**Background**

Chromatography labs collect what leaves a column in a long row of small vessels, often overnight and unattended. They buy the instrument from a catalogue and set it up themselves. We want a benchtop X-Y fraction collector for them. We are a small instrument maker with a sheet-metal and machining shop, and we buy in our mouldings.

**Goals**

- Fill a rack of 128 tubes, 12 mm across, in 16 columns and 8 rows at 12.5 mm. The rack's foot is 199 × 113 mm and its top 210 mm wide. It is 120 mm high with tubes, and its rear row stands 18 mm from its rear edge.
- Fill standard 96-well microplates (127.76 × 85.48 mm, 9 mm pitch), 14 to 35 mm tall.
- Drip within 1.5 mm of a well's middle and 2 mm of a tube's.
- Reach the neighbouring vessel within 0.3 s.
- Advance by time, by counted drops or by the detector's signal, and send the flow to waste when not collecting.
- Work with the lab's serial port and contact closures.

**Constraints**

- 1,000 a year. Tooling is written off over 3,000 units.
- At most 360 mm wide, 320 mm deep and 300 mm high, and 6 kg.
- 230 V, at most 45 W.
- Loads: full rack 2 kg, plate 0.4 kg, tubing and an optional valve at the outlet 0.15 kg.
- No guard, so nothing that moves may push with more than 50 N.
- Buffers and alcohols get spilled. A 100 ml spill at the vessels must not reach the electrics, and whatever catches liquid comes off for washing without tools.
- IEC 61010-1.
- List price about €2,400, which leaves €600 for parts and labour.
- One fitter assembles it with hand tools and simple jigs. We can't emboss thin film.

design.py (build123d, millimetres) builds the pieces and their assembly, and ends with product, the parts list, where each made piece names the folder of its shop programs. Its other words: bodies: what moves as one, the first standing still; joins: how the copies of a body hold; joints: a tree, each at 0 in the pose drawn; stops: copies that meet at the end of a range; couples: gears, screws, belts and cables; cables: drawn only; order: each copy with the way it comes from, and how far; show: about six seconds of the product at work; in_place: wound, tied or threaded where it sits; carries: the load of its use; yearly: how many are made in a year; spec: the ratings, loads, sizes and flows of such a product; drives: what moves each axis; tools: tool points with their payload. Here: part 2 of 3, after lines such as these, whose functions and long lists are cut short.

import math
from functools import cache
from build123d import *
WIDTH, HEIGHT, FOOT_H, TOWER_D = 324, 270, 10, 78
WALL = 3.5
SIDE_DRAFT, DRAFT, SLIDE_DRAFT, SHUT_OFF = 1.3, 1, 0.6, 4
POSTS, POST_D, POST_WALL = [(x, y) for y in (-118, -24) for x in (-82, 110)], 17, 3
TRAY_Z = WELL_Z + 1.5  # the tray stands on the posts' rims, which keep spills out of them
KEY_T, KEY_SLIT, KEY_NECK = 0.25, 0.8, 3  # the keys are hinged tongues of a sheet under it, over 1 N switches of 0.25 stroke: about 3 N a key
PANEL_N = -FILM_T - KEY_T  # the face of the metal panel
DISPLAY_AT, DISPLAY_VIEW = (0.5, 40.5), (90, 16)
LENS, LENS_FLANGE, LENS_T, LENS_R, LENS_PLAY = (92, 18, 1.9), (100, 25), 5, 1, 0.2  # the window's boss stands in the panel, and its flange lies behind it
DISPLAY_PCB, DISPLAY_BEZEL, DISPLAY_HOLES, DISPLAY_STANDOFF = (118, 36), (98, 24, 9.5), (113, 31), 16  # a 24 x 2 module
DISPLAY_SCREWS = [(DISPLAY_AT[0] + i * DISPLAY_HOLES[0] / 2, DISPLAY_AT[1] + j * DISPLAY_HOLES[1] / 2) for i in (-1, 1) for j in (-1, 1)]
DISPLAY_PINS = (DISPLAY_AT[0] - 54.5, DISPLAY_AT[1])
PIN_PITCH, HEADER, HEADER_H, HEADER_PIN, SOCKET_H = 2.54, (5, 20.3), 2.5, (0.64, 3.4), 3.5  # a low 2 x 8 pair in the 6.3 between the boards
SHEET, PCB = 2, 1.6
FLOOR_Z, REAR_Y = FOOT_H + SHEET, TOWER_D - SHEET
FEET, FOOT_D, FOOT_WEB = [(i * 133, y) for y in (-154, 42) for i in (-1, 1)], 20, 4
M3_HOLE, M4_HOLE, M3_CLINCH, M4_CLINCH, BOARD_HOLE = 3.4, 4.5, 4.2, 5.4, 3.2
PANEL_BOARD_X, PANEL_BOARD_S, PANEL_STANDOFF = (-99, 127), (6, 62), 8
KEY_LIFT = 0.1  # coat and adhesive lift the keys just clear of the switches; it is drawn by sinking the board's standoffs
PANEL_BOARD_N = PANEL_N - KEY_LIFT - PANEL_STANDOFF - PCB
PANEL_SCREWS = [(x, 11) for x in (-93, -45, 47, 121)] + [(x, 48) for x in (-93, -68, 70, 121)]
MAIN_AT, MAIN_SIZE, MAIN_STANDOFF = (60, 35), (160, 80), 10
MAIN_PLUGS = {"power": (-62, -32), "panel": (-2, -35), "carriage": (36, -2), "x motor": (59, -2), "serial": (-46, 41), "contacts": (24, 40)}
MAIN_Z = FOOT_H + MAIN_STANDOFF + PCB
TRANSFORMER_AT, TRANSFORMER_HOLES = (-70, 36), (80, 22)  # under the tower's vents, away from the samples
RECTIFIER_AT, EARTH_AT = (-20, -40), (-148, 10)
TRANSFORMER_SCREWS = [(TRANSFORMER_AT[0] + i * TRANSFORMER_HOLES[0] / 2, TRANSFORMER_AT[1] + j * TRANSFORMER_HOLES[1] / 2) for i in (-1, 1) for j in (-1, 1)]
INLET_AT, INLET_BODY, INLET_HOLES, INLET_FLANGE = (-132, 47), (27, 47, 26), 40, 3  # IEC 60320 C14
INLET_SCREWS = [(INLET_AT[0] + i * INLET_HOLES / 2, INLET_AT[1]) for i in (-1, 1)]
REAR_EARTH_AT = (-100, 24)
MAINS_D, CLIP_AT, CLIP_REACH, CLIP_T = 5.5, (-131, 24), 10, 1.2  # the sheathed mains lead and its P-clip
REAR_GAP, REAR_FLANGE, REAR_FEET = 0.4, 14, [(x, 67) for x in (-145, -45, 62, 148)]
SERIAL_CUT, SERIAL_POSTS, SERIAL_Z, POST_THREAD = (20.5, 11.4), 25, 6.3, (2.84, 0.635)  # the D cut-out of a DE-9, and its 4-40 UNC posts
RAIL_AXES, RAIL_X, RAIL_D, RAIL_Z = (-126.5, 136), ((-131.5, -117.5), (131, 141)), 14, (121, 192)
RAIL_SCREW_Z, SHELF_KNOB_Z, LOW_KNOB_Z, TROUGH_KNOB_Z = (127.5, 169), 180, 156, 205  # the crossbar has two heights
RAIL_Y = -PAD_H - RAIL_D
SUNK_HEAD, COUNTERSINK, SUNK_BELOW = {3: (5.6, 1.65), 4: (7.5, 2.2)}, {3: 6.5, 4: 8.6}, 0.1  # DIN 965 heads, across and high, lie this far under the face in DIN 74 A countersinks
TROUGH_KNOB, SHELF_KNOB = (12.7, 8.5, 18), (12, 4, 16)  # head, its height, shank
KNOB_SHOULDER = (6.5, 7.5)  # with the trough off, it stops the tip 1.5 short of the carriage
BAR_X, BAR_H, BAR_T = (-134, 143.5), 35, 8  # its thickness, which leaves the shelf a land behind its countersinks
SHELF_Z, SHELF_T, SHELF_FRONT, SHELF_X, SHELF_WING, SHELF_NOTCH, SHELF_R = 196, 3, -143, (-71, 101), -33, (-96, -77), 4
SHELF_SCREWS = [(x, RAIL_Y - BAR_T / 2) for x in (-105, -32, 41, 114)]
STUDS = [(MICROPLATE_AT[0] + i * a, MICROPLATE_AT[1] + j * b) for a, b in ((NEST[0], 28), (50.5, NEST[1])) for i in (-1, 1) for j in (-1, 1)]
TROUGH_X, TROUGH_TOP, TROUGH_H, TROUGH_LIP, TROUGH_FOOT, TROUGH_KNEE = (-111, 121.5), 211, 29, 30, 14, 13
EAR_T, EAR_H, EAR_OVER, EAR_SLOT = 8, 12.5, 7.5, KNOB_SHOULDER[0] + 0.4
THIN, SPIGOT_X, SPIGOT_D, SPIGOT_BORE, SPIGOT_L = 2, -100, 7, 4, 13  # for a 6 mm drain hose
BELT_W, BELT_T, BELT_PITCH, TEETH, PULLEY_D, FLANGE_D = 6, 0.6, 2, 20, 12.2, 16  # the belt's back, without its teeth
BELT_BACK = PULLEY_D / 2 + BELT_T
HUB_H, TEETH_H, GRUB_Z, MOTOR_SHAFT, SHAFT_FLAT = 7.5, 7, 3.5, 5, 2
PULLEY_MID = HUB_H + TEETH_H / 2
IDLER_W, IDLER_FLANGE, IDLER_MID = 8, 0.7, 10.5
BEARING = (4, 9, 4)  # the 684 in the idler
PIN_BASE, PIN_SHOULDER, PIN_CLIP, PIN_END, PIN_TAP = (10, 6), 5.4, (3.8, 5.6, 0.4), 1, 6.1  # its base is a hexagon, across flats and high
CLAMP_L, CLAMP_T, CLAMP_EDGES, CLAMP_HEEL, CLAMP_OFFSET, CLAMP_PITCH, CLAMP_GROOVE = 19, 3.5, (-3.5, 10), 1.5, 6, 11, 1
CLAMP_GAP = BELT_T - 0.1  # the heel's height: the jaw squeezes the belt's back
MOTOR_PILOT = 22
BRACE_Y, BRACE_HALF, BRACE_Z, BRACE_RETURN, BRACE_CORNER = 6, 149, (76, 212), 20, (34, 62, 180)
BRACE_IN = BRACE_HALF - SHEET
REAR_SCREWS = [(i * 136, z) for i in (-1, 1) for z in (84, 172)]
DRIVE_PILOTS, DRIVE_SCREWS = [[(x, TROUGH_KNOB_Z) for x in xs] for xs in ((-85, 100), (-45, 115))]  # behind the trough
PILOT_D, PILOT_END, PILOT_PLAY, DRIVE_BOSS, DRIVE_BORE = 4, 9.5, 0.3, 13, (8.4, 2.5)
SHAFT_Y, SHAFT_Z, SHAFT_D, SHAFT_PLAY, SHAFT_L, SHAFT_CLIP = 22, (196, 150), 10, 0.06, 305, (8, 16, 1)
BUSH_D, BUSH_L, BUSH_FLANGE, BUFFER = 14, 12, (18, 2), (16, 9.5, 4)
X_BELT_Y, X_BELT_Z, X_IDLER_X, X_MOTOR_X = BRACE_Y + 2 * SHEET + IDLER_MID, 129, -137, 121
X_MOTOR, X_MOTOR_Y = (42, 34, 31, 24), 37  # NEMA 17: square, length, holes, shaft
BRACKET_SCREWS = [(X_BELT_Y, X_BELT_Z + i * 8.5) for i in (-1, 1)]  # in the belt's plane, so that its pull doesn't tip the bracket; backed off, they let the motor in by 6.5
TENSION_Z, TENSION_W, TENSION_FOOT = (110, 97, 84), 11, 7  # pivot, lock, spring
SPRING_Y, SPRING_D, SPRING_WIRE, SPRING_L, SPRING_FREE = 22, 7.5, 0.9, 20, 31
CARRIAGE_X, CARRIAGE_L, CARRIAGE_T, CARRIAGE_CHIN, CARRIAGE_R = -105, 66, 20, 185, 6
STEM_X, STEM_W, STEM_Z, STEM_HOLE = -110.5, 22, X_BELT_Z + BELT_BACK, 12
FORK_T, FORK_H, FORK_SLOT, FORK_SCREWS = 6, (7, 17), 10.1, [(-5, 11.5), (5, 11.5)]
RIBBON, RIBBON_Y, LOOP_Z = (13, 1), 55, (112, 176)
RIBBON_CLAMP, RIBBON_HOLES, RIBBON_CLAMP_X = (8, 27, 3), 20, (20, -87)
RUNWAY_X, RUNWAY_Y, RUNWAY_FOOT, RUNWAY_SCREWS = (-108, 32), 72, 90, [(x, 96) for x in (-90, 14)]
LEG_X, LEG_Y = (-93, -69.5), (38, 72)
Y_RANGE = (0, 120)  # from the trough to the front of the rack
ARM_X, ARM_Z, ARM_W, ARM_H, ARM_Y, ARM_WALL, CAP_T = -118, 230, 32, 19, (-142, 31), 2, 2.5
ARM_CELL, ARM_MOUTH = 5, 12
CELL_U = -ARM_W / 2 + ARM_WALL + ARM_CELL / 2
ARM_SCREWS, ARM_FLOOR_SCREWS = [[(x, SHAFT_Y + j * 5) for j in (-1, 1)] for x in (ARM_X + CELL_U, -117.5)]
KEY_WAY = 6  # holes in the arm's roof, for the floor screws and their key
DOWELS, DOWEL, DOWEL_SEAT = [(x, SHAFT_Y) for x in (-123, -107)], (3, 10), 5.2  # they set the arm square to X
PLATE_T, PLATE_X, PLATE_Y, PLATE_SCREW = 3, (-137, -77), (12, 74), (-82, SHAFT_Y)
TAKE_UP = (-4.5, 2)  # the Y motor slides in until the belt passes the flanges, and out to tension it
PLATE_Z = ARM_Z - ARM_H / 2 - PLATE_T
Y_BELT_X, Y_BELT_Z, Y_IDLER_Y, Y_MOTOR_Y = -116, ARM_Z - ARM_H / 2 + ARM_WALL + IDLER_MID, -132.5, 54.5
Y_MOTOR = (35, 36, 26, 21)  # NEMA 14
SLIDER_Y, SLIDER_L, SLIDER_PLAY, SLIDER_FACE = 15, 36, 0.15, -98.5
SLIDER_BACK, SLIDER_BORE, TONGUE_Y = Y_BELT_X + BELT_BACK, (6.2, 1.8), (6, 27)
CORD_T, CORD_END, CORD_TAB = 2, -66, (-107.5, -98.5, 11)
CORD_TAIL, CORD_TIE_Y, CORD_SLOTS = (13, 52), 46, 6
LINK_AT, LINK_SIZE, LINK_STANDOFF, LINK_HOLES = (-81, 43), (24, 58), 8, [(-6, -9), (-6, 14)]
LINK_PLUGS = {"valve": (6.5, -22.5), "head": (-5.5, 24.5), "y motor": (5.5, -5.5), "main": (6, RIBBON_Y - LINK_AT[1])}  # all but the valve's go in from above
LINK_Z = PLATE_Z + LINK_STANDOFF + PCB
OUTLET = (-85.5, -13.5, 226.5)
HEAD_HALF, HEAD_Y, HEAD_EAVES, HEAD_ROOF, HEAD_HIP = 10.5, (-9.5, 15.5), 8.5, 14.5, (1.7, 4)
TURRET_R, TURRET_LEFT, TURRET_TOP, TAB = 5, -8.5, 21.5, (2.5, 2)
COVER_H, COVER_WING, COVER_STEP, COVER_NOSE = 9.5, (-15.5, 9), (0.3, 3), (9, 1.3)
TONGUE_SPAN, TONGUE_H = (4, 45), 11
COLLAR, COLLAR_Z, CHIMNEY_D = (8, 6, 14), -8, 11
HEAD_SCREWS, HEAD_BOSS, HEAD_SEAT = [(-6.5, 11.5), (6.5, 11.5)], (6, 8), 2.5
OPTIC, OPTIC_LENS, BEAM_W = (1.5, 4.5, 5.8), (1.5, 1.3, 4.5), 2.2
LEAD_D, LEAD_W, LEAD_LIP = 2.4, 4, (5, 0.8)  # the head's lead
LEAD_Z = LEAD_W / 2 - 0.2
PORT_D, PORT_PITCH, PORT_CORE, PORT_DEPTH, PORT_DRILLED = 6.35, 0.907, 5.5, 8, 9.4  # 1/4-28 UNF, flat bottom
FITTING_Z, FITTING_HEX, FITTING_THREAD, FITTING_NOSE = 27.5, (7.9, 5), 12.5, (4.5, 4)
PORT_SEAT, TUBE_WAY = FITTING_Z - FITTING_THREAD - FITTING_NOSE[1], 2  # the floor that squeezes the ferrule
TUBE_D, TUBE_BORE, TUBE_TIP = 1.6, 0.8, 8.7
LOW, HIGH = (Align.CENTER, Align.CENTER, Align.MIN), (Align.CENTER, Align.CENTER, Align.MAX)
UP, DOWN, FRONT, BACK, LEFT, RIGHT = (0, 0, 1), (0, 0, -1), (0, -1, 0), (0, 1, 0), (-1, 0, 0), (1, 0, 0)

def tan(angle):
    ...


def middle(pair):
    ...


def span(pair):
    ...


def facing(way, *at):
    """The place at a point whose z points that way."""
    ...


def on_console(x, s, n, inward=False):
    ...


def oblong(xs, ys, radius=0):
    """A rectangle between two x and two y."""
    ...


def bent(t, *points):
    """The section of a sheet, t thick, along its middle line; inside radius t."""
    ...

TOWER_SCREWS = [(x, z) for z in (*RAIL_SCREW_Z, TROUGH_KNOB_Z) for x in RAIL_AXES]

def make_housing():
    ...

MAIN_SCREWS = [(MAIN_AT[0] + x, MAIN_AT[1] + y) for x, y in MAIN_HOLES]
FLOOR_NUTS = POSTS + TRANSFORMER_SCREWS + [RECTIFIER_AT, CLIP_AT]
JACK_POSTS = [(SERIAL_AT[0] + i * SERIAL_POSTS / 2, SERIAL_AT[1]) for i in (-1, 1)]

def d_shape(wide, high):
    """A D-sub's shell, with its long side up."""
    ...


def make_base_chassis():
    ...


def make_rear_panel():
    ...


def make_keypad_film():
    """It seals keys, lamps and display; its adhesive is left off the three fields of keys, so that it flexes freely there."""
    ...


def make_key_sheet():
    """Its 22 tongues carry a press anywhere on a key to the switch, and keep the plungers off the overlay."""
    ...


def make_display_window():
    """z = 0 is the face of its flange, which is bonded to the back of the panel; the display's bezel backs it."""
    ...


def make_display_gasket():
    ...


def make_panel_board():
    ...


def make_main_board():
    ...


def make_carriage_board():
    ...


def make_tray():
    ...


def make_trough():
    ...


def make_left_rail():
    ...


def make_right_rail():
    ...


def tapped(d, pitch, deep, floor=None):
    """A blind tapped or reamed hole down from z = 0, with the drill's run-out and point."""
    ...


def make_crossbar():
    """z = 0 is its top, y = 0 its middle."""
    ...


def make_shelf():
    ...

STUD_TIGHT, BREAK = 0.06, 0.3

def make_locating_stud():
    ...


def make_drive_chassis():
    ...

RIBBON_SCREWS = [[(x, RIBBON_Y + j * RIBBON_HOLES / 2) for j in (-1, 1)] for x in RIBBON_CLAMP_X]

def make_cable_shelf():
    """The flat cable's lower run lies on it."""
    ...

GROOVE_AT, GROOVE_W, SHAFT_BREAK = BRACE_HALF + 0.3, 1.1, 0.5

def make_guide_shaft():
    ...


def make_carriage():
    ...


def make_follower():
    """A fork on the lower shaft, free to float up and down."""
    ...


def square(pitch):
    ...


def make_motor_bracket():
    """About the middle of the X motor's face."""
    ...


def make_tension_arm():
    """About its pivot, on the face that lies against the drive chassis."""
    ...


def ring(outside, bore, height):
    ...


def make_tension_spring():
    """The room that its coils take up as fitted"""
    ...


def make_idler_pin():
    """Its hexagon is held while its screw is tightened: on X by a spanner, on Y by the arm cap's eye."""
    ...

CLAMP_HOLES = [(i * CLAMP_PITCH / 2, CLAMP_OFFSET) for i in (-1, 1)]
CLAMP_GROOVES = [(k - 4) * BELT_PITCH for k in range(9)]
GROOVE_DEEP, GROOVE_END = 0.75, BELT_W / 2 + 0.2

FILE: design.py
def belt_clamp(hole):
    """x along the belt; z = 0 is the jaw, grooved for the belt's teeth, with a heel behind the screws."""
    with BuildPart() as p:
        extrude(oblong((-CLAMP_L / 2, CLAMP_L / 2), CLAMP_EDGES), amount=-CLAMP_T)
        extrude(oblong((-CLAMP_L / 2, CLAMP_L / 2), (CLAMP_EDGES[1] - CLAMP_HEEL, CLAMP_EDGES[1])), amount=CLAMP_GAP)
        with BuildSketch():
            with Locations(*[(x, GROOVE_END - BELT_W) for x in CLAMP_GROOVES]):
                SlotCenterToCenter(2 * BELT_W, CLAMP_GROOVE, rotation=90)
        extrude(amount=-GROOVE_DEEP, mode=Mode.SUBTRACT)
        with Locations(*CLAMP_HOLES):
            Hole(hole / 2)
    return p.part


def make_x_belt_clamp():
    return belt_clamp(M3_HOLE)


def make_y_belt_clamp():
    return belt_clamp(3)


# ================================================================ Y axis
LINK_SCREWS = [(LINK_AT[0] + x, LINK_AT[1] + y) for x, y in LINK_HOLES]
Y_MOTOR_SCREWS = [(Y_BELT_X + x, Y_MOTOR_Y + y) for x, y in square(Y_MOTOR[2])]


def make_motor_plate():
    """About the Y motor's axis; its slots tension the belt, and its leg carries the flat cable's moving end"""
    toe, leg, foot = LEG_X[0] - Y_BELT_X, LEG_X[1] - Y_BELT_X - PLATE_T / 2, LOOP_Z[1] - PLATE_Z
    with BuildPart() as p:
        with BuildSketch():
            with Locations((-Y_BELT_X, -Y_MOTOR_Y)):
                add(oblong(PLATE_X, PLATE_Y, 2))
                for places, d in ((ARM_SCREWS + ARM_FLOOR_SCREWS + DOWELS + [PLATE_SCREW], M3_HOLE), (LINK_SCREWS, M3_CLINCH)):
                    with Locations(*places):
                        Circle(d / 2, mode=Mode.SUBTRACT)
            with Locations((0, middle(TAKE_UP))):
                SlotCenterToCenter(span(TAKE_UP), MOTOR_PILOT + 0.3, rotation=90, mode=Mode.SUBTRACT)
                with Locations(*square(Y_MOTOR[2])):
                    SlotCenterToCenter(span(TAKE_UP), M3_HOLE, rotation=90, mode=Mode.SUBTRACT)
        extrude(amount=PLATE_T)
        with BuildSketch(Plane.XZ.offset(Y_MOTOR_Y - LEG_Y[1])):
            add(bent(PLATE_T, (PLATE_X[1] - Y_BELT_X - 3, PLATE_T / 2), (leg, PLATE_T / 2), (leg, foot + PLATE_T / 2), (toe, foot + PLATE_T / 2)))
        extrude(amount=span(LEG_Y))
        with Locations(*[facing(DOWN, x - Y_BELT_X, y - Y_MOTOR_Y, foot) for x, y in RIBBON_SCREWS[1]]):
            Hole(M3_CLINCH / 2, PLATE_T)
    return p.part


ARM_IN, WEB_U = (ARM_W / 2 - ARM_WALL, ARM_H / 2 - ARM_WALL), CELL_U + ARM_CELL / 2 + ARM_WALL


@cache
def arm_section():
    """A channel with two lips for the slider, and a closed cell against twist."""
    with BuildSketch(mode=Mode.PRIVATE) as s:
        RectangleRounded(ARM_W, ARM_H, 0.5)
        for us, half in (((CELL_U - ARM_CELL / 2, CELL_U + ARM_CELL / 2), ARM_IN[1]), ((WEB_U, ARM_IN[0]), ARM_IN[1]), ((0, ARM_W), ARM_MOUTH / 2)):
            add(oblong(us, (-half, half)), mode=Mode.SUBTRACT)
    return s.sketch


def make_arm():
    """About its middle line, with y = 0 at the tower's face."""
    with BuildPart() as p:
        with BuildSketch(Plane.XZ.offset(-ARM_Y[1])):
            add(arm_section())
        extrude(amount=span(ARM_Y))
        with Locations(*[(CELL_U, y) for _, y in ARM_SCREWS]):
            Hole(M3_HOLE / 2)
        for places, w, d in ((ARM_FLOOR_SCREWS, -ARM_H / 2, M3_HOLE), ([(Y_BELT_X, Y_IDLER_Y)], -ARM_H / 2, M4_HOLE), (DOWELS, -ARM_H / 2, DOWEL[0]), (ARM_FLOOR_SCREWS, ARM_IN[1], KEY_WAY)):
            with Locations(*[(x - ARM_X, y, w) for x, y in places]):
                Cylinder(d / 2, ARM_WALL, align=LOW, mode=Mode.SUBTRACT)
    return p.part


CAP_PLUG, CAP_PLAY, CAP_WALL, CAP_TONGUE_T = 5, 0.2, 1.4, 3
CAP_TONGUE_L, CAP_EYE, CAP_EYE_AF = SLIDER_Y - SLIDER_L / 2 - Y_RANGE[1] - ARM_Y[0], (Y_BELT_X - ARM_X, ARM_Y[0] - Y_IDLER_Y), PIN_BASE[0] + 0.25


def cap_eye(deep):
    """The hexagonal eye, from just above the tongue down through it"""
    with BuildPart(mode=Mode.PRIVATE) as p:
        with BuildSketch(facing(FRONT, CAP_EYE[0], CAP_TONGUE_T + 0.5 - ARM_IN[1], CAP_EYE[1])):
            RegularPolygon(CAP_EYE_AF / 2, 6, major_radius=False)
        extrude(amount=deep)
    return p.part


def make_arm_cap():
    """z = 0 lies against the arm's end. Its tongue fills the channel's width and keys the idler pin, which in turn holds it; the tongue's end stops the slider."""
    plug = (ARM_CELL - 2 * CAP_PLAY, 2 * (ARM_IN[1] - CAP_PLAY))
    with BuildPart() as p:
        with BuildSketch():
            RectangleRounded(ARM_W, ARM_H, 0.5)
        extrude(amount=CAP_T, taper=DRAFT)
        chamfer(p.edges().group_by(Axis.Z)[-1], 0.4)
        with BuildSketch():  # a plug in the arm's cell
            with Locations((CELL_U, 0)):
                RectangleRounded(*plug, 1)
        extrude(amount=-CAP_PLUG, taper=DRAFT)
        with BuildSketch(Plane.XY.offset(-CAP_PLUG)):
            with Locations((CELL_U, 0)):
                RectangleRounded(plug[0] - 2 * CAP_WALL, plug[1] - 2 * CAP_WALL, 0.5)
        extrude(amount=CAP_PLUG, taper=DRAFT, mode=Mode.SUBTRACT)
        with BuildSketch():
            add(oblong((WEB_U + CAP_PLAY, ARM_IN[0] - CAP_PLAY), (CAP_PLAY / 2 - ARM_IN[1], CAP_TONGUE_T + CAP_PLAY - ARM_IN[1])))
        extrude(amount=-CAP_TONGUE_L, taper=SLIDE_DRAFT)
        add(cap_eye(2 * CAP_TONGUE_T), mode=Mode.SUBTRACT)
    return p.part


SLIDER_HALF, SLIDER_T = ARM_IN[1] - SLIDER_PLAY, SLIDER_FACE - SLIDER_BACK
SLIDER_GROOVE = (ARM_X + ARM_IN[0] - SLIDER_PLAY - SLIDER_FACE, ARM_X + ARM_W / 2 + SLIDER_PLAY - SLIDER_FACE)
SLIDER_NECK = ARM_MOUTH / 2 - SLIDER_PLAY
SLIDER_TAPS = [(y - SLIDER_Y, Y_BELT_Z - ARM_Z) for y in TONGUE_Y]
SLIDER_HOLES = [(x, Y_BELT_Z - ARM_Z - y) for x, y in CLAMP_HOLES]


def make_slider():
    """x along the arm, y up; z = 0 is the face that carries the head"""
    with BuildPart() as p:
        Box(SLIDER_L, 2 * SLIDER_HALF, SLIDER_T, align=HIGH)
        with BuildSketch(Plane.YZ):  # grooves for the arm's lips
            add(oblong((SLIDER_NECK, ARM_H), SLIDER_GROOVE))
            mirror(about=Plane.YZ)
        extrude(amount=SLIDER_L, both=True, mode=Mode.SUBTRACT)
        with Locations(*SLIDER_TAPS):
            Hole(1.5)
        with Locations(*SLIDER_HOLES):
            CounterBoreHole(M3_HOLE / 2, SLIDER_BORE[0] / 2, SLIDER_BORE[1])
    return p.part


def make_cord_bracket():
    """z = 0 lies on the arm. The head's lead is tied under its tail, and its tab is the Y axis' home stop."""
    stop = SLIDER_Y + SLIDER_L / 2 + CORD_T / 2
    with BuildPart() as p:
        with BuildSketch(Plane.YZ.offset(CORD_TAB[0])):
            add(bent(CORD_T, (ARM_Y[1] - 3, CORD_T / 2), (stop, CORD_T / 2), (stop, CORD_T - CORD_TAB[2])))
        extrude(amount=span(CORD_TAB))
        with BuildSketch():
            add(oblong((ARM_X - ARM_W / 2, CORD_END), (PLATE_Y[0], ARM_Y[1]), 1.5))
            with Locations(*ARM_SCREWS):
                Circle(M3_HOLE / 2, mode=Mode.SUBTRACT)
            add(oblong((OUTLET[0] - CORD_TAIL[0] / 2, OUTLET[0] + CORD_TAIL[0] / 2), (SHAFT_Y, CORD_TAIL[1]), 1.5))
            with Locations((OUTLET[0], CORD_TIE_Y)), GridLocations(CORD_SLOTS, 0, 2, 1):
                SlotOverall(6, 2.5, rotation=90, mode=Mode.SUBTRACT)
        extrude(amount=CORD_T)
    return p.part


# ================================================================ Head
TONGUE_X = (SLIDER_FACE - OUTLET[0], 0.5 - HEAD_HALF)
TONGUE_HOLES = [(y - OUTLET[1], Y_BELT_Z - OUTLET[2]) for y in TONGUE_Y]
COLLAR_SEAT, COLLAR_TOP, HEAD_CEILING = COLLAR[0] + 0.3, COLLAR_Z + COLLAR[2] + 0.3, HEAD_ROOF - THIN - 1.5


def head_plan(inset=0):
    return oblong((inset - HEAD_HALF, HEAD_HALF - inset), (HEAD_Y[0] + inset, HEAD_Y[1] - inset))


def head_room(deep, boss):
    """The hollow of either half, from the seam up or down, round the chimney and the screw bosses"""
    grow = abs(deep) * tan(DRAFT)
    with BuildPart(mode=Mode.PRIVATE) as p:
        extrude(head_plan(THIN), amount=deep, taper=DRAFT)
        for places, d in (([(0, 0)], CHIMNEY_D - 2 * grow), (HEAD_SCREWS, boss)):
            with Locations(*[facing(UP if deep > 0 else DOWN, x, y, 0) for x, y in places]):
                Cone(d / 2, d / 2 + grow, abs(deep), align=LOW, mode=Mode.SUBTRACT)
    return p.part


@cache
def head_hollow():
    """All that is cored out of the head's body from below"""
    with BuildPart(mode=Mode.PRIVATE) as p:
        add(head_room(HEAD_CEILING, HEAD_BOSS[0]))
        Cone(COLLAR_SEAT / 2 + 0.1, COLLAR_SEAT / 2, COLLAR_TOP, align=LOW)
        Cone(PORT_CORE / 2, PORT_CORE / 2 - 0.2, PORT_SEAT - THIN, align=LOW)
        Cone(TUBE_WAY / 2 + 0.2, TUBE_WAY / 2, PORT_SEAT, align=LOW)
        with Locations(*HEAD_SCREWS):
            Cone(0.92, 0.8, HEAD_CEILING + 1, align=LOW)
        with BuildSketch():  # the lead's way out; it leans where the mould's halves shut on each other
            with Locations((0, HEAD_Y[1] - THIN / 2)):
                Rectangle(LEAD_W + 0.25, 2 * THIN)
        extrude(amount=2 * LEAD_Z, taper=SHUT_OFF)
    return p.part


@cache
def head_moulding():
    lean, (side, end) = HEAD_EAVES * tan(DRAFT), HEAD_HIP
    with BuildPart() as p:
        for z, x, y in ((0, 0, 0), (HEAD_EAVES, lean, lean), (HEAD_ROOF, side, end)):
            with BuildSketch(Plane.XY.offset(z)):
                add(oblong((x - HEAD_HALF, HEAD_HALF - x), (HEAD_Y[0] + y, HEAD_Y[1] - min(y, side))))
        loft(ruled=True)
        with BuildSketch(Plane.XY.offset(HEAD_ROOF)):  # the port's boss
            Circle(TURRET_R)
            add(oblong((TURRET_LEFT, 0), (-TAB[0], TAB[0])))
        extrude(amount=TURRET_TOP - HEAD_ROOF, taper=DRAFT)
        with Locations((TURRET_LEFT + 1.6, 0, TURRET_TOP)):  # the tab that clocks an optional valve
            Cylinder(TAB[0] / 2, TAB[1], align=LOW)
        extrude(oblong((TONGUE_X[0] - 1, TONGUE_X[1]), TONGUE_SPAN), amount=TONGUE_H, taper=SLIDE_DRAFT)
        split(bisect_by=Plane.YZ.offset(TONGUE_X[0]))
        with Locations(*[facing(LEFT, TONGUE_X[0], y, z) for y, z in TONGUE_HOLES]):
            Hole(M3_HOLE / 2, span(TONGUE_X))
        add(head_hollow(), mode=Mode.SUBTRACT)
        with Locations((0, 0, PORT_SEAT)):
            Cone(PORT_CORE / 2 - 0.3, PORT_CORE / 2 - 0.1, TURRET_TOP - PORT_SEAT, align=LOW, mode=Mode.SUBTRACT)
    return p.part


def make_head_body():
    with BuildPart() as p:
        add(head_moulding())
        with Locations((0, 0, TURRET_TOP)):
            add(tapped(PORT_D, PORT_D - PORT_CORE, PORT_DEPTH, PORT_DRILLED), mode=Mode.SUBTRACT)
    return p.part


@cache
def cover_hollow():
    """All that is cored out of the head's cover from above"""
    deep = COVER_H - THIN
    with BuildPart(mode=Mode.PRIVATE) as p:
        add(head_room(-deep, HEAD_BOSS[1]))
        with BuildSketch(Plane.XY.offset(-deep)):  # ribs that place the emitter and the receiver
            with Locations(*[(i * (HEAD_HALF - THIN - 1.8), j * (OPTIC[1] / 2 + 0.85)) for i in (-1, 1) for j in (-1, 1)]):
                Rectangle(4.4, 1.3)
        extrude(amount=3, mode=Mode.SUBTRACT)
        extrude(oblong((COVER_WING[0] + 1.7, -HEAD_HALF), (HEAD_Y[0] + THIN, COVER_WING[1] - THIN)), amount=-deep, taper=DRAFT)
        Cone(COLLAR_SEAT / 2, COLLAR_SEAT / 2 + 0.1, -COLLAR_Z, align=HIGH)
        extrude(oblong((-CHIMNEY_D / 2 - 0.5, CHIMNEY_D / 2 + 0.5), (-BEAM_W / 2, BEAM_W / 2)), amount=1 - deep, taper=DRAFT)
        with Locations(*HEAD_SCREWS):
            Cylinder(1.25, HEAD_SEAT, align=HIGH)
    return p.part


def make_head_cover():
    step, skirt = COVER_STEP[0] + COVER_H * tan(DRAFT), COVER_H - COVER_STEP[1]
    with BuildPart() as p:
        for inset, z, deep in ((0, 0, skirt), (step, -skirt, COVER_STEP[1])):
            with BuildSketch(Plane.XY.offset(z)):
                add(head_plan(inset))
                add(oblong((COVER_WING[0] + inset, 0), (HEAD_Y[0] + inset, COVER_WING[1] - inset)))
            extrude(amount=-deep, taper=DRAFT)
        with Locations((0, 0, -COVER_H)):  # a drip ring round the outlet
            Cone(COVER_NOSE[0] / 2 - 0.4, COVER_NOSE[0] / 2, COVER_NOSE[1], align=HIGH)
        add(cover_hollow(), mode=Mode.SUBTRACT)
        Hole(COLLAR[1] / 2 + 0.3)
        with Locations(*[(x, y, -COVER_H) for x, y in HEAD_SCREWS]):
            Cone(2.4, 2.3, COVER_H - HEAD_SEAT, align=LOW, mode=Mode.SUBTRACT)
    return p.part


# ================================================================ Bought parts
@cache
def screw(kind, d, length):
    across, high = {"pan": {2.2: (4.2, 1.8), 3: (5.6, 2.4), 4: (8, 3.1)}, "button": {3: (5.7, 1.65), 4: (7.6, 2.2)}, "cap": {3: (5.5, 3), 4: (7, 4)}, "sunk": SUNK_HEAD}[kind][d]
    top = 0 if kind == "sunk" else high
    with BuildPart() as p:
        if top:
            Cylinder(across / 2, high, align=LOW)
            fillet(p.edges().group_by(Axis.Z)[-1], {"pan": 0.5, "button": 0.85, "cap": 0.1}[kind] * high)
        else:
            Cylinder(across / 2, high, align=HIGH)
            chamfer(p.edges().group_by(Axis.Z)[0], (across - d) / 2)
        Cylinder(d / 2, length, align=HIGH)
        chamfer(p.edges().group_by(Axis.Z)[0], 0.12 * d)
        with BuildSketch(Plane.XY.offset(top)):
            if kind in ("pan", "sunk"):
                Rectangle(d, d / 4)
                Rectangle(d / 4, d)
            else:
                RegularPolygon(d / 4 + (0.5 if kind == "cap" else 0.25), 6, major_radius=False)
        extrude(amount=-0.35 * d, mode=Mode.SUBTRACT)
    return p.part


@cache
def knob(across, high, length, shoulder=None):
    with BuildPart() as p:
        Cylinder(across / 2, high, align=LOW)
        chamfer(p.edges().group_by(Axis.Z)[-1], 0.5)
        with PolarLocations(across / 2, 30):
            Box(0.45, 0.45, high, rotation=(0, 0, 45), align=LOW, mode=Mode.SUBTRACT)
        Cylinder(2, length, align=HIGH)
        if shoulder:
            Cylinder(shoulder[0] / 2, shoulder[1], align=HIGH)
    return p.part


@cache
def clinch_nut(d):
    across, high, shank = {3: (6.3, 1.5, M3_CLINCH), 4: (7.9, 2, M4_CLINCH)}[d]
    with BuildPart() as p:
        Cylinder(across / 2, high, align=LOW)
        Cylinder(shank / 2, 0.9, align=HIGH)
        Hole(d / 2)
    return p.part


@cache
def standoff(length):
    return ring(M3_CLINCH, 3, length)


@cache
def pin(d, length):
    with BuildPart() as p:
        Cylinder(d / 2, length, align=LOW)
    return p.part


def make_dowel():
    with BuildPart() as p:
        Cylinder(DOWEL[0] / 2, DOWEL[1], align=LOW)
        chamfer(p.edges().filter_by(GeomType.CIRCLE), BREAK)
    return p.part


def make_nut():
    with BuildPart() as p:
        with BuildSketch():
            RegularPolygon(3.5, 6, major_radius=False)
            Circle(2, mode=Mode.SUBTRACT)
        extrude(amount=3.2)
    return p.part


@cache
def e_clip(groove, across, thick):
    with BuildPart() as p:
        with BuildSketch():
            Circle(across / 2)
            Circle(groove / 2, mode=Mode.SUBTRACT)
            Rectangle(across, 0.85 * groove, align=(Align.MIN, Align.CENTER), mode=Mode.SUBTRACT)
        extrude(amount=thick)
    return p.part


def make_circlip():
    groove, across, thick = PIN_CLIP
    with BuildPart() as p:
        with BuildSketch():
            Circle(across / 2)
            with Locations((across / 2, 0)):
                RectangleRounded(2.4, 4, 0.8)
                with GridLocations(0, 2.2, 1, 2):
                    Circle(0.4, mode=Mode.SUBTRACT)
            Circle(groove / 2, mode=Mode.SUBTRACT)
            Rectangle(across, 0.5, align=(Align.MIN, Align.CENTER), mode=Mode.SUBTRACT)
        extrude(amount=thick)
    return p.part


def make_foot():
    with BuildPart() as p:
        Cone(FOOT_D / 2 - 1.5, FOOT_D / 2, FOOT_H, align=LOW)
        fillet(p.edges().group_by(Axis.Z)[0], 2)
        with Locations(facing(DOWN, 0, 0, 0)):
            CounterBoreHole(M4_HOLE / 2, 4.5, FOOT_H - FOOT_WEB)
    return p.part


def make_bush():
    with BuildPart() as p:
        Cylinder(BUSH_FLANGE[0] / 2, BUSH_FLANGE[1], align=LOW)
        Cylinder(BUSH_D / 2 + 0.02, BUSH_L - BUSH_FLANGE[1], align=HIGH)
        chamfer(p.edges().group_by(Axis.Z)[0], 0.5)
        Hole(SHAFT_D / 2)
    return p.part


MOTOR_TAP = 4.8  # 4.5 at least in the catalogue


def stator(side, length, holes, shaft):
    """A NEMA stepper's case, with its face at z = 0."""
    with BuildPart() as p:
        Box(side, side, length, align=HIGH)
        chamfer(p.edges().filter_by(Axis.Z), 3)
        Cylinder(MOTOR_PILOT / 2, 2, align=LOW)
        Hole(MOTOR_SHAFT / 2 + 0.02, length - 3)
        with Locations(*square(holes)):
            Hole(1.5, MOTOR_TAP)
    return p.part


def rotor(side, length, holes, shaft):
    with BuildPart() as p:
        with Locations((0, 0, shaft)):
            Cylinder(MOTOR_SHAFT / 2, shaft + length - 3.1, align=HIGH)
        with Locations((SHAFT_FLAT, 0, 4)):
            Box(1, MOTOR_SHAFT, shaft, align=(Align.MIN, Align.CENTER, Align.MIN), mode=Mode.SUBTRACT)
    return p.part


def belt_track():
    """What is cut from between a wheel's flanges, to leave its teeth."""
    with BuildSketch(mode=Mode.PRIVATE) as s:
        Circle(FLANGE_D / 2)
        Circle(PULLEY_D / 2, mode=Mode.SUBTRACT)
        with PolarLocations(PULLEY_D / 2 - 0.2, TEETH):
            Circle(0.55)
    return s.sketch


def make_idler():
    """The toothed wheel with its bearing's outer ring, about the middle of the belt."""
    with BuildPart() as p:
        Cylinder(FLANGE_D / 2, IDLER_W)
        extrude(belt_track(), amount=IDLER_W / 2 - IDLER_FLANGE, both=True, mode=Mode.SUBTRACT)
        with Locations(facing(UP, 0, 0, IDLER_W / 2), facing(DOWN, 0, 0, -IDLER_W / 2)):
            CounterBoreHole(PIN_SHOULDER / 2 + 0.15, BEARING[1] / 2, (IDLER_W - BEARING[2]) / 2 + 0.2)
    return p.part


def make_pulley():
    with BuildPart() as p:
        Cylinder(FLANGE_D / 2, HUB_H + TEETH_H + 1.2, align=LOW)
        with BuildSketch(Plane.XY.offset(HUB_H)):
            add(belt_track())
        extrude(amount=TEETH_H, mode=Mode.SUBTRACT)
        Hole(MOTOR_SHAFT / 2)
        with Locations(*[facing(way, 0, 0, GRUB_Z) for way in (RIGHT, BACK)]):
            Cylinder(1.5, FLANGE_D, align=LOW, mode=Mode.SUBTRACT)
    return p.part


def make_grub_screw():
    with BuildPart() as p:
        Cylinder(1.5, 5, align=HIGH)
        chamfer(p.edges().group_by(Axis.Z)[0], 0.35)
        with BuildSketch():
            RegularPolygon(0.75, 6, major_radius=False)
        extrude(amount=-2, mode=Mode.SUBTRACT)
    return p.part


def belt(centres):
    """An endless belt from a wheel at the origin to one along x; its teeth, which lie in the grooves of wheels and clamp, are left off"""
    with BuildPart() as p:
        with BuildSketch():
            with Locations((centres / 2, 0)):
                SlotCenterToCenter(centres, 2 * BELT_BACK)
                SlotCenterToCenter(centres, PULLEY_D, mode=Mode.SUBTRACT)
        extrude(amount=BELT_W / 2, both=True)
    return p.part


TRANSFORMER_FOOT, COIL_TOP, COIL_TAG_AT = 1.5, 45, [(-8, 26), (8, 26), (8, -26), (-8, -26)]
RECTIFIER_H, BRIDGE_PITCH, BRIDGE_TAG_L = 10.5, 17, 11
INLET_TAG_AT, TAG_L, LUG_L = [(-7, 15), (7, 15), (0, -15)], 7, 14


def make_transformer():
    with BuildPart() as p:
        Box(TRANSFORMER_HOLES[0] + 12, 36, TRANSFORMER_FOOT, align=LOW)
        Box(68, 36, 56.5, align=LOW)
        with BuildSketch(Plane.XY.offset(COIL_TOP)):
            RectangleRounded(43, 60, 8)
        extrude(amount=-33)
        with Locations(*[(i * TRANSFORMER_HOLES[0] / 2, j * TRANSFORMER_HOLES[1] / 2) for i in (-1, 1) for j in (-1, 1)]):
            Hole(M4_HOLE / 2)
        with Locations((0, 0, COIL_TOP)), Locations(*COIL_TAG_AT):
            Box(4.8, 0.8, 6, align=LOW)
    return p.part


def make_rectifier():
    with BuildPart() as p:
        Box(28.5, 28.5, RECTIFIER_H, align=LOW)
        Hole(2.5)
        with Locations((0, 0, RECTIFIER_H)), Locations(*square(BRIDGE_PITCH)):
            Box(6.3, 0.8, BRIDGE_TAG_L, align=LOW)
    return p.part


def make_inlet():
    """The panel's face is z = 0; socket below, fuse drawer in the middle, switch on top."""
    wide, high, deep = INLET_BODY
    with BuildPart() as p:
        Box(wide, high, deep, align=HIGH)
        with BuildSketch():
            RectangleRounded(wide + 4, high + 4, 2)
            SlotCenterToCenter(INLET_HOLES, 9)
        extrude(amount=INLET_FLANGE)
        with Locations((0, -12, INLET_FLANGE)):
            Box(24, 16.5, 16, align=HIGH, mode=Mode.SUBTRACT)
        with Locations((-7, -14, -13), (7, -14, -13), (0, -10, -13)):
            Box(2, 4, 13, align=LOW)
        for y, size in ((3, (22, 8, 1)), (16, (19, 12, 3))):
            with Locations((0, y, INLET_FLANGE)):
                Box(*size, align=LOW)
        with GridLocations(INLET_HOLES, 0, 2, 1):
            Hole(M3_HOLE / 2)
        with Locations((0, 0, -deep)), Locations(*INLET_TAG_AT):
            Box(4.8, 0.8, TAG_L, align=HIGH)
    return p.part


def make_earth_lug():
    with BuildPart() as p:
        with BuildSketch():
            Circle(4)
            add(oblong((-2, 2), (0, LUG_L)))
            Circle(2.15, mode=Mode.SUBTRACT)
        extrude(amount=0.8)
    return p.part


def make_mains_clip():
    """About its screw, with the lead along y."""
    with BuildPart() as p:
        with BuildSketch(Plane.XZ):
            add(oblong((-5, CLIP_REACH), (0, 2 * CLIP_T)))
            with Locations((CLIP_REACH, MAINS_D / 2 + CLIP_T)):
                Circle(MAINS_D / 2 + CLIP_T - 0.05)
                Circle(MAINS_D / 2 - 0.05, mode=Mode.SUBTRACT)
        extrude(amount=5, both=True)
        Hole(M4_HOLE / 2)
    return p.part


def make_display():
    """z = 0 is the front of its own board, which carries the socket."""
    with BuildPart() as p:
        Box(*DISPLAY_PCB, PCB, align=HIGH)
        Box(*DISPLAY_BEZEL, align=LOW)
        with Locations((DISPLAY_PINS[0] - DISPLAY_AT[0], 0)):
            Box(*HEADER, SOCKET_H, align=LOW)
            with GridLocations(PIN_PITCH, PIN_PITCH, 2, 8):
                Box(0.6, 0.6, SOCKET_H, align=LOW, mode=Mode.SUBTRACT)
        with GridLocations(*DISPLAY_HOLES, 2, 2):
            Hole(BOARD_HOLE / 2)
    return p.part


def make_display_header():
    side, length = HEADER_PIN
    with BuildPart() as p:
        Box(*HEADER, HEADER_H, align=LOW)
        with GridLocations(PIN_PITCH, PIN_PITCH, 2, 8):
            Box(side, side, HEADER_H + length, align=LOW)
    return p.part


SOCKET_TAPS = [facing(BACK, i * SERIAL_POSTS / 2, 0, SERIAL_Z) for i in (-1, 1)]


def make_serial_socket():
    """DE-9, standing on z = 0 with its flange at y = 0."""
    with BuildPart() as p:
        extrude(oblong((-15.4, 15.4), (-12.5, 0)), amount=2 * SERIAL_Z)
        with BuildSketch(Plane.XZ):
            with Locations((0, SERIAL_Z)):
                add(d_shape(16.3, 7.9))
        extrude(amount=-6)
        with Locations(*SOCKET_TAPS):
            Hole(POST_THREAD[0] / 2, 6)
    return p.part


def make_jack_post():
    with BuildPart() as p:
        with BuildSketch():
            RegularPolygon(4.75 / 2, 6, major_radius=False)
        extrude(amount=4)
        Cylinder(POST_THREAD[0] / 2, 6, align=HIGH)
        with Locations((0, 0, 4)):
            Hole(POST_THREAD[0] / 2, 3.3)
    return p.part


def make_contact_header():
    with BuildPart() as p:
        extrude(oblong((-19.8, 19.8), (-7, 2.2)), amount=7.3)
        with BuildSketch(Plane.XY.offset(0.9)):
            add(oblong((-19, 19), (-4.5, 2.2)))
        extrude(amount=5.5, mode=Mode.SUBTRACT)
    return p.part


def make_contact_plug():
    with BuildPart() as p:
        with BuildSketch(Plane.XY.offset(0.9)):
            add(oblong((-19.02, 19.02), (-4.5, 2.2)))
        extrude(amount=5.5)
        extrude(oblong((-19.3, 19.3), (2.2, 14)), amount=11)
        with Locations((0, 9, 11)), GridLocations(3.81, 0, 10, 1):
            Cylinder(1.3, 2, align=HIGH, mode=Mode.SUBTRACT)
        with Locations((0, 14, 4)), GridLocations(3.81, 0, 10, 1):
            Box(2.6, 8, 3, mode=Mode.SUBTRACT)
    return p.part


def make_optic():
    """A side-looking package that looks toward -x, with its leads up."""
    with BuildPart() as p:
        Box(*OPTIC, align=LOW)
        with Locations(facing(LEFT, -OPTIC[0] / 2, 0, OPTIC_LENS[2])):
            Cylinder(OPTIC_LENS[0] / 2, OPTIC_LENS[1], align=LOW)
        fillet(p.edges().group_by(Axis.X)[0], 0.6)
        with Locations((0, 0, OPTIC[2])), GridLocations(0, PIN_PITCH, 1, 2):
            Box(0.5, 0.5, 3, align=LOW)
    return p.part


def make_ribbon_clamp():
    """A bar that squeezes the ribbon, which runs along x, onto the sheet at z = 0."""
    with BuildPart() as p:
        Box(*RIBBON_CLAMP, align=LOW)
        Box(RIBBON_CLAMP[0], RIBBON[0], RIBBON[1] - 0.1, align=LOW, mode=Mode.SUBTRACT)
        with GridLocations(0, RIBBON_HOLES, 1, 2):
            Hole(M3_HOLE / 2)
    return p.part


def make_cord_tie():
    """Through both slots of the cord bracket and round the lead; z = 0 is the bracket's far side."""
    half, top = CORD_SLOTS / 2 - 1.25, CORD_T + LEAD_D
    with BuildPart() as p:
        with BuildSketch(Plane.XZ):
            add(oblong((-half - 1, half + 1), (-1, top + 1), 1))
            add(oblong((-half, half), (0, top)), mode=Mode.SUBTRACT)
        extrude(amount=1.25, both=True)
        with Locations((-half - 1, 0, CORD_T)):
            Box(3.5, 4.5, 3.5, align=(Align.MAX, Align.CENTER, Align.MIN))
    return p.part


def make_lead_grommet():
    """About the middle of the head's wall, whose halves squeeze it onto the lead."""
    with BuildPart() as p:
        Cylinder(LEAD_W / 2, THIN + 0.2)
        with Locations(*[(0, 0, i * (THIN + 0.2 + LEAD_LIP[1]) / 2) for i in (-1, 1)]):
            Cylinder(LEAD_LIP[0] / 2, LEAD_LIP[1])
        Hole(LEAD_D / 2)
    return p.part


def make_fitting():
    with BuildPart() as p:
        with BuildSketch():
            RegularPolygon(FITTING_HEX[0] / 2, 6, major_radius=False, rotation=30)
        extrude(amount=FITTING_HEX[1])
        Cylinder(PORT_D / 2, FITTING_THREAD, align=HIGH)
        Cylinder(FITTING_NOSE[0] / 2, FITTING_THREAD + FITTING_NOSE[1], align=HIGH)
        Hole(TUBE_D / 2)
    return p.part


# ================================================================ Places
X_CENTRES, Y_CENTRES = X_MOTOR_X - X_IDLER_X, Y_MOTOR_Y - Y_IDLER_Y
X_IDLER = facing(BACK, X_IDLER_X, X_BELT_Y, X_BELT_Z)
Y_IDLER = Pos(Y_BELT_X, Y_IDLER_Y, Y_BELT_Z)
IDLERS = [X_IDLER, Y_IDLER]
X_MOTOR_FACE = facing(FRONT, X_MOTOR_X, X_MOTOR_Y, X_BELT_Z)
Y_MOTOR_FACE = Pos(Y_BELT_X, Y_MOTOR_Y, PLATE_Z)
ROTOR_TURN = Rot(0, 0, 90)  # the key reaches both grub screws of each pulley

PULLEYS = [at * ROTOR_TURN for at in (facing(FRONT, X_MOTOR_X, X_BELT_Y + PULLEY_MID, X_BELT_Z), Pos(Y_BELT_X, Y_MOTOR_Y, Y_BELT_Z - PULLEY_MID))]
GRUBS = [facing(RIGHT, SHAFT_FLAT + 5, 0, GRUB_Z), facing(BACK, 0, MOTOR_SHAFT / 2 + 5, GRUB_Z)]  # one on the flat, one square to it
CARRIAGE = Pos(CARRIAGE_X, SHAFT_Y, SHAFT_Z[0])
FOLLOWER = Plane((STEM_X - STEM_W / 2, SHAFT_Y, SHAFT_Z[1]), FRONT, LEFT).location
X_CLAMP = Pos(STEM_X, X_BELT_Y, STEM_Z - CLAMP_GAP)
SLIDER = facing(RIGHT, SLIDER_FACE, SLIDER_Y, ARM_Z)
Y_CLAMP = Plane((SLIDER_BACK - CLAMP_GAP, SLIDER_Y, Y_BELT_Z), FRONT, RIGHT).location
HEAD = Pos(OUTLET)
RIBBON_CLAMPS = [facing(way, x, RIBBON_Y, z) for way, x, z in zip((UP, DOWN), RIBBON_CLAMP_X, LOOP_Z)]
OPTIC_X = (CHIMNEY_D + OPTIC[0]) / 2 + 0.1
TIP_Z = PORT_SEAT - TUBE_TIP
TUBE_TOP = FITTING_Z + FITTING_HEX[1] + 1
ARM_TOP = ARM_Z + ARM_H / 2
EARTHS = [Pos(*EARTH_AT, FLOOR_Z), Plane((REAR_EARTH_AT[0], REAR_Y, REAR_EARTH_AT[1]), UP, FRONT).location]


def main_plug(name, above=0):
    return [MAIN_AT[0] + MAIN_PLUGS[name][0], MAIN_AT[1] + MAIN_PLUGS[name][1], MAIN_Z + above]


def link_plug(name, above=0):
    return [LINK_AT[0] + LINK_PLUGS[name][0], LINK_AT[1] + LINK_PLUGS[name][1], LINK_Z + above]


if __name__ == "__main__":
    m3x6, m3x8, m3x10, m3x12, m4x8 = screw("pan", 3, 6), screw("pan", 3, 8), screw("pan", 3, 10), screw("pan", 3, 12), screw("pan", 4, 8)
    foot, stud, shaft, bush, optic = make_foot(), make_locating_stud(), make_guide_shaft(), make_bush(), make_optic()
    pulley, grub, idler, idler_pin = make_pulley(), make_grub_screw(), make_idler(), make_idler_pin()
    inner_ring, circlip, dowel = ring(PIN_SHOULDER + 0.2, BEARING[0], BEARING[2]), make_circlip(), make_dowel()
    jack_post, ribbon_clamp = make_jack_post(), make_ribbon_clamp()
    lug, lock_washer, nut = make_earth_lug(), ring(8, 4.3, 0.8), make_nut()
    assembly = Compound(children=[
        Location() * make_base_chassis(),  # Base chassis-1
        *[Pos(x, y, FLOOR_Z) * clinch_nut(4) for x, y in FEET],  # Foot nut
        *[facing(DOWN, x, y, FOOT_H) * clinch_nut(4) for x, y in FLOOR_NUTS],  # Floor nut
        *[Pos(x, y, FOOT_H) * standoff(MAIN_STANDOFF) for x, y in MAIN_SCREWS],  # Main standoff
        *[on_console(x, s, PANEL_N - KEY_LIFT, True) * standoff(PANEL_STANDOFF) for x, s in PANEL_SCREWS],  # Panel standoff
        *[on_console(x, s, PANEL_N, True) * standoff(DISPLAY_STANDOFF) for x, s in DISPLAY_SCREWS],  # Display standoff
        *[at * Pos(0, 0, -SHEET) * pin(4, 10) for at in EARTHS],  # Earth stud
        *[at * lug for at in EARTHS],  # Earth lug
        *[at * Pos(0, 0, 0.8) * lock_washer for at in EARTHS],  # Earth washer
        *[at * Pos(0, 0, 1.6) * nut for at in EARTHS],  # Earth nut
        *[Pos(x, y, 0) * foot for x, y in FEET],  # Foot
        *[facing(DOWN, x, y, FOOT_H - FOOT_WEB) * m4x8 for x, y in FEET],  # Foot screw
        on_console(0, 0, PANEL_BOARD_N) * make_panel_board(),  # Panel board-1
        on_console(*DISPLAY_PINS, PANEL_BOARD_N, True) * make_display_header(),  # Display header-1
        *[on_console(x, s, PANEL_BOARD_N, True) * m3x6 for x, s in PANEL_SCREWS],  # Panel board screw
        on_console(*DISPLAY_AT, PANEL_N - DISPLAY_STANDOFF) * make_display(),  # Display-1
        *[on_console(x, s, PANEL_N - DISPLAY_STANDOFF - PCB, True) * m3x6 for x, s in DISPLAY_SCREWS],  # Display screw
        on_console(*DISPLAY_AT, PANEL_N - SHEET) * make_display_window(),  # Display window-1
        on_console(*DISPLAY_AT, PANEL_N - SHEET + LENS[2] - LENS_T, True) * make_display_gasket(),  # Display gasket-1
        on_console(0, 0, PANEL_N) * make_key_sheet(),  # Key sheet-1
        on_console(0, 0, PANEL_N + KEY_T) * make_keypad_film(),  # Keypad film-1
        Pos(*TRANSFORMER_AT, FLOOR_Z) * make_transformer(),  # Transformer-1
        *[Pos(x, y, FLOOR_Z + TRANSFORMER_FOOT) * screw("pan", 4, 6) for x, y in TRANSFORMER_SCREWS],  # Transformer screw, thread lock
        Pos(*RECTIFIER_AT, FLOOR_Z) * make_rectifier(),  # Rectifier-1
        Pos(*RECTIFIER_AT, FLOOR_Z + RECTIFIER_H) * screw("pan", 4, 16),  # Rectifier screw-1
        Pos(*CLIP_AT, FLOOR_Z) * make_mains_clip(),  # Mains clip-1
        Pos(*CLIP_AT, FLOOR_Z + 2 * CLIP_T) * m4x8,  # Mains clip screw-1
        Pos(*MAIN_AT, MAIN_Z - PCB) * make_main_board(),  # Main board-1
        *[Pos(x, y, MAIN_Z) * m3x6 for x, y in MAIN_SCREWS],  # Main board screw
        Pos(*main_plug("serial")) * make_serial_socket(),  # Serial socket-1
        Pos(*main_plug("contacts")) * make_contact_header(),  # Contact header-1
        Pos(*main_plug("contacts")) * make_contact_plug(),  # Contact plug-1
        Location() * make_housing(),  # Housing-1
        *[Pos(x, y, FLOOR_Z + WALL) * m4x8 for x, y in POSTS],  # Housing screw
        Location() * make_rear_panel(),  # Rear panel-1
        *[Pos(x, y, FLOOR_Z + SHEET) * clinch_nut(3) for x, y in REAR_FEET],  # Rear flange nut
        *[facing(DOWN, x, y, FOOT_H) * m3x6 for x, y in REAR_FEET],  # Rear flange screw
        *[facing(BACK, x, TOWER_D, z) * m3x6 for x, z in REAR_SCREWS],  # Rear panel screw
        *[facing(BACK, x, TOWER_D, z) * jack_post for x, z in JACK_POSTS],  # Jack post
        Plane((INLET_AT[0], TOWER_D, INLET_AT[1]), LEFT, BACK).location * make_inlet(),  # Mains inlet-1
        *[facing(FRONT, x, REAR_Y, z) * clinch_nut(3) for x, z in INLET_SCREWS],  # Inlet nut
        *[facing(BACK, x, TOWER_D + INLET_FLANGE, z) * m3x8 for x, z in INLET_SCREWS],  # Inlet screw
        Location() * make_drive_chassis(),  # Drive chassis-1
        *[facing(BACK, x, BRACE_Y + SHEET, z) * clinch_nut(4) for x, z in TOWER_SCREWS + DRIVE_SCREWS],  # Brace nut
        *[facing(FRONT, x, DRIVE_BORE[1], z) * screw("button", 4, 8) for x, z in DRIVE_SCREWS],  # Drive screw
        *[facing(FRONT, x, REAR_Y - SHEET, z) * clinch_nut(3) for x, z in REAR_SCREWS],  # Return nut
        *[facing(FRONT, X_IDLER_X, BRACE_Y, z) * clinch_nut(3) for z in TENSION_Z[:2]],  # Tension nut
        facing(RIGHT, -BRACE_HALF, SPRING_Y, TENSION_Z[2]) * pin(3, 20),  # Spring stud-1
        facing(RIGHT, -BRACE_IN, SPRING_Y, TENSION_Z[2]) * make_tension_spring(),  # Tension spring-1
        Pos(X_IDLER_X, BRACE_Y + SHEET, TENSION_Z[0]) * make_tension_arm(),  # Tension arm-1
        *[facing(BACK, X_IDLER_X, BRACE_Y + 2 * SHEET, z) * m3x6 for z in TENSION_Z[:2]],  # Tension screw
        *[at * Pos(0, 0, -IDLER_MID) * idler_pin for at in IDLERS],  # Idler pin
        *[at * Pos(0, 0, -BEARING[2] / 2) * inner_ring for at in IDLERS],  # Idler bearing inner ring
        *[at * Pos(0, 0, BEARING[2] / 2) * circlip for at in IDLERS],  # Idler clip
        *[at * idler for at in IDLERS],  # Idler
        facing(FRONT, X_IDLER_X, BRACE_Y + SHEET, X_BELT_Z) * screw("cap", 4, 6),  # X idler screw, thread lock-1
        Pos(X_MOTOR_X, X_MOTOR_Y, X_BELT_Z) * make_motor_bracket(),  # Motor bracket-1
        *[facing(LEFT, BRACE_IN - SHEET, y, z) * clinch_nut(3) for y, z in BRACKET_SCREWS],  # Bracket nut
        *[facing(RIGHT, BRACE_HALF, y, z) * m3x12 for y, z in BRACKET_SCREWS],  # Bracket screw, thread lock
        X_MOTOR_FACE * stator(*X_MOTOR),  # X motor stator-1
        X_MOTOR_FACE * ROTOR_TURN * rotor(*X_MOTOR),  # X motor rotor-1
        *[X_MOTOR_FACE * Pos(x, y, SHEET) * m3x6 for x, y in square(X_MOTOR[2])],  # X motor screw, thread lock
        *[at * pulley for at in PULLEYS],  # Pulley
        *[at * place * grub for at in PULLEYS for place in GRUBS],  # Pulley screw, thread lock
        X_IDLER * belt(X_CENTRES),  # X belt-1
        *[facing(RIGHT, 0, SHAFT_Y, z) * shaft for z in SHAFT_Z],  # Guide shaft
        *[facing((i, 0, 0), i * GROOVE_AT, SHAFT_Y, z) * e_clip(*SHAFT_CLIP) for z in SHAFT_Z for i in (-1, 1)],  # Shaft clip
        facing(LEFT, BRACE_IN, SHAFT_Y, SHAFT_Z[0]) * ring(*BUFFER),  # Buffer-1
        CARRIAGE * make_carriage(),  # Carriage-1
        *[Pos(x, y, PLATE_Z - DOWEL_SEAT) * dowel for x, y in DOWELS],  # Arm dowel
        *[CARRIAGE * facing((i, 0, 0), i * CARRIAGE_L / 2, 0, 0) * bush for i in (-1, 1)],  # Bush
        FOLLOWER * make_follower(),  # Follower-1
        *[FOLLOWER * Pos(x, y, FORK_T) * m3x12 for x, y in FORK_SCREWS],  # Follower screw, thread lock
        X_CLAMP * make_x_belt_clamp(),  # X belt clamp-1
        *[X_CLAMP * facing(DOWN, x, y, -CLAMP_T) * m3x10 for x, y in CLAMP_HOLES],  # X clamp screw, thread lock
        Y_MOTOR_FACE * make_motor_plate(),  # Motor plate-1
        Pos(*PLATE_SCREW, PLATE_Z + PLATE_T) * m3x10,  # Plate screw, thread lock-1
        Y_MOTOR_FACE * stator(*Y_MOTOR),  # Y motor stator-1
        Y_MOTOR_FACE * ROTOR_TURN * rotor(*Y_MOTOR),  # Y motor rotor-1
        *[Pos(x, y, PLATE_Z + PLATE_T) * screw("cap", 3, 6) for x, y in Y_MOTOR_SCREWS],  # Y motor screw, thread lock
        Location() * make_cable_shelf(),  # Cable shelf-1
        *[facing(FRONT, x, BRACE_Y, z) * clinch_nut(3) for x, z in RUNWAY_SCREWS],  # Cable shelf nut
        *[facing(BACK, x, BRACE_Y + 2 * SHEET, z) * m3x6 for x, z in RUNWAY_SCREWS],  # Cable shelf screw
        *[at * ribbon_clamp for at in RIBBON_CLAMPS],  # Ribbon clamp
        *[at * facing(DOWN, 0, j * RIBBON_HOLES / 2, -t) * clinch_nut(3) for at, t in zip(RIBBON_CLAMPS, (SHEET, PLATE_T)) for j in (-1, 1)],  # Ribbon clamp nut
        *[at * Pos(0, j * RIBBON_HOLES / 2, RIBBON_CLAMP[2]) * m3x8 for at in RIBBON_CLAMPS for j in (-1, 1)],  # Ribbon clamp screw, thread lock
        *[Pos(x, y, PLATE_Z) * standoff(LINK_STANDOFF) for x, y in LINK_SCREWS],  # Carriage standoff
        Pos(*LINK_AT, LINK_Z - PCB) * make_carriage_board(),  # Carriage board-1
        *[Pos(x, y, LINK_Z) * screw("button", 3, 6) for x, y in LINK_SCREWS],  # Carriage board screw
        Pos(ARM_X, 0, ARM_Z) * make_arm(),  # Arm-1
        facing(FRONT, ARM_X, ARM_Y[0], ARM_Z) * make_arm_cap(),  # Arm cap-1
        *[Pos(x, y, ARM_TOP - ARM_H + ARM_WALL) * screw("cap", 3, 12) for x, y in ARM_FLOOR_SCREWS],  # Arm floor screw, thread lock
        facing(DOWN, Y_BELT_X, Y_IDLER_Y, ARM_TOP - ARM_H) * ring(12, 4.3, 1),  # Y idler washer-1
        facing(DOWN, Y_BELT_X, Y_IDLER_Y, ARM_TOP - ARM_H - 1) * m4x8,  # Y idler screw, thread lock-1
        Pos(0, 0, ARM_TOP) * make_cord_bracket(),  # Cord bracket-1
        facing(DOWN, OUTLET[0], CORD_TIE_Y, ARM_TOP + CORD_T) * make_cord_tie(),  # Cord tie-1
        *[Pos(x, y, ARM_TOP + CORD_T) * screw("cap", 3, 30) for x, y in ARM_SCREWS],  # Arm screw, thread lock
        Y_IDLER * Rot(0, 0, 90) * belt(Y_CENTRES),  # Y belt-1
        SLIDER * make_slider(),  # Slider-1
        Y_CLAMP * make_y_belt_clamp(),  # Y belt clamp-1
        *[SLIDER * Pos(x, y, -SLIDER_BORE[1]) * screw("button", 3, 14) for x, y in SLIDER_HOLES],  # Y clamp screw, thread lock
        HEAD * make_head_body(),  # Head body-1
        *[HEAD * facing(RIGHT, TONGUE_X[1] - z * tan(SLIDE_DRAFT), y, z) * m3x12 for y, z in TONGUE_HOLES],  # Head screw
        HEAD * make_head_cover(),  # Head cover-1
        *[HEAD * facing(DOWN, x, y, -HEAD_SEAT) * screw("pan", 2.2, 9.5) for x, y in HEAD_SCREWS],  # Cover screw
        HEAD * Pos(0, 0, COLLAR_Z) * ring(*COLLAR),  # Glass collar-1
        HEAD * Pos(OPTIC_X, 0, THIN - COVER_H) * optic,  # Drop emitter-1
        HEAD * Location((-OPTIC_X, 0, THIN - COVER_H), (0, 0, 180)) * optic,  # Drop receiver-1
        HEAD * facing(FRONT, 0, HEAD_Y[1] - THIN / 2, LEAD_Z) * make_lead_grommet(),  # Lead grommet-1
        HEAD * Pos(0, 0, FITTING_Z) * make_fitting(),  # Inlet fitting-1
        HEAD * Pos(0, 0, TIP_Z) * ring(TUBE_D, TUBE_BORE, TUBE_TOP - TIP_Z),  # Inlet tube-1
        Pos(RAIL_AXES[0], RAIL_Y, RAIL_Z[0]) * make_left_rail(),  # Left rail-1
        Pos(RAIL_AXES[1], RAIL_Y, RAIL_Z[0]) * make_right_rail(),  # Right rail-1
        *[facing(FRONT, x, RAIL_Y + SUNK_BELOW, z) * screw("sunk", 4, 25) for x, z in TOWER_SCREWS[:4]],  # Rail screw
        Pos(0, 0, TROUGH_TOP) * make_trough(),  # Trough-1
        *[facing(FRONT, x, -EAR_T, TROUGH_KNOB_Z) * knob(*TROUGH_KNOB, KNOB_SHOULDER) for x in RAIL_AXES],  # Trough knob
        Pos(0, 0, TRAY_Z) * make_tray(),  # Tray-1
        Pos(0, RAIL_Y - BAR_T / 2, SHELF_Z - SHELF_T) * make_crossbar(),  # Crossbar-1
        Pos(0, 0, SHELF_Z - SHELF_T) * make_shelf(),  # Shelf-1
        *[Pos(x, y, SHELF_Z) * stud for x, y in STUDS],  # Locating stud
        *[Pos(x, y, SHELF_Z - SUNK_BELOW) * screw("sunk", 3, 10) for x, y in SHELF_SCREWS],  # Shelf screw
        *[facing(FRONT, x, RAIL_Y - BAR_T, SHELF_KNOB_Z) * knob(*SHELF_KNOB) for x in RAIL_AXES],  # Shelf knob
    ])


# ================================================================ Product
def copies(name, places):
    return [f"{name}-{k + 1}" for k in range(places if isinstance(places, int) else len(places))]


def thread(male, d, start, end, pitch=None):
    return {"male": male, "d": d, "pitch": pitch or {3: 0.5, 4: 0.7}[d], "from": list(start), "to": list(end)}


def made(folder, material, finish, **more):
    return {"folder": folder, "material": material, "finish": finish, **more}


def bought(name, material, finish, grams, **more):
    return {"bought": name, "material": material, "finish": finish, "grams": grams, **more}


def standard(name, *pieces):
    return {piece: {"bought": name} for piece in pieces}


def put(names, way=UP, travel=30):
    return {"put": [names] if isinstance(names, str) else names, "from": list(way), "travel": travel}


def each(name, places, way=UP, travel=30):
    return put(copies(name, places), way, travel)


def group(name, *steps):
    return {"group": name, "steps": list(steps)}


def first(*names):
    return {"put": list(names)}


def pressed(name, places, into):
    return [[copy, into, "press"] for copy in copies(name, places)]


def idler_set(k, way):
    return group(f"idler {k}", first(f"Idler pin-{k}"), put([f"Idler bearing inner ring-{k}", f"Idler-{k}"], way, 15), put(f"Idler clip-{k}", way, 10))


def ribbon_clamp_set(k, way):
    return [put(f"Ribbon clamp-{k}", way, 10), put(copies("Ribbon clamp screw, thread lock", 2 * k)[-2:], way, 10)]


def cable(d, finish, *through):
    return {"d": d, "finish": finish, "through": [[body, list(point), list(way)] for body, point, way in through]}


def wire(d, colour, *through, on="frame"):
    return cable(d, f"{colour} plastic", *[(on, point, way) for point, way in through])
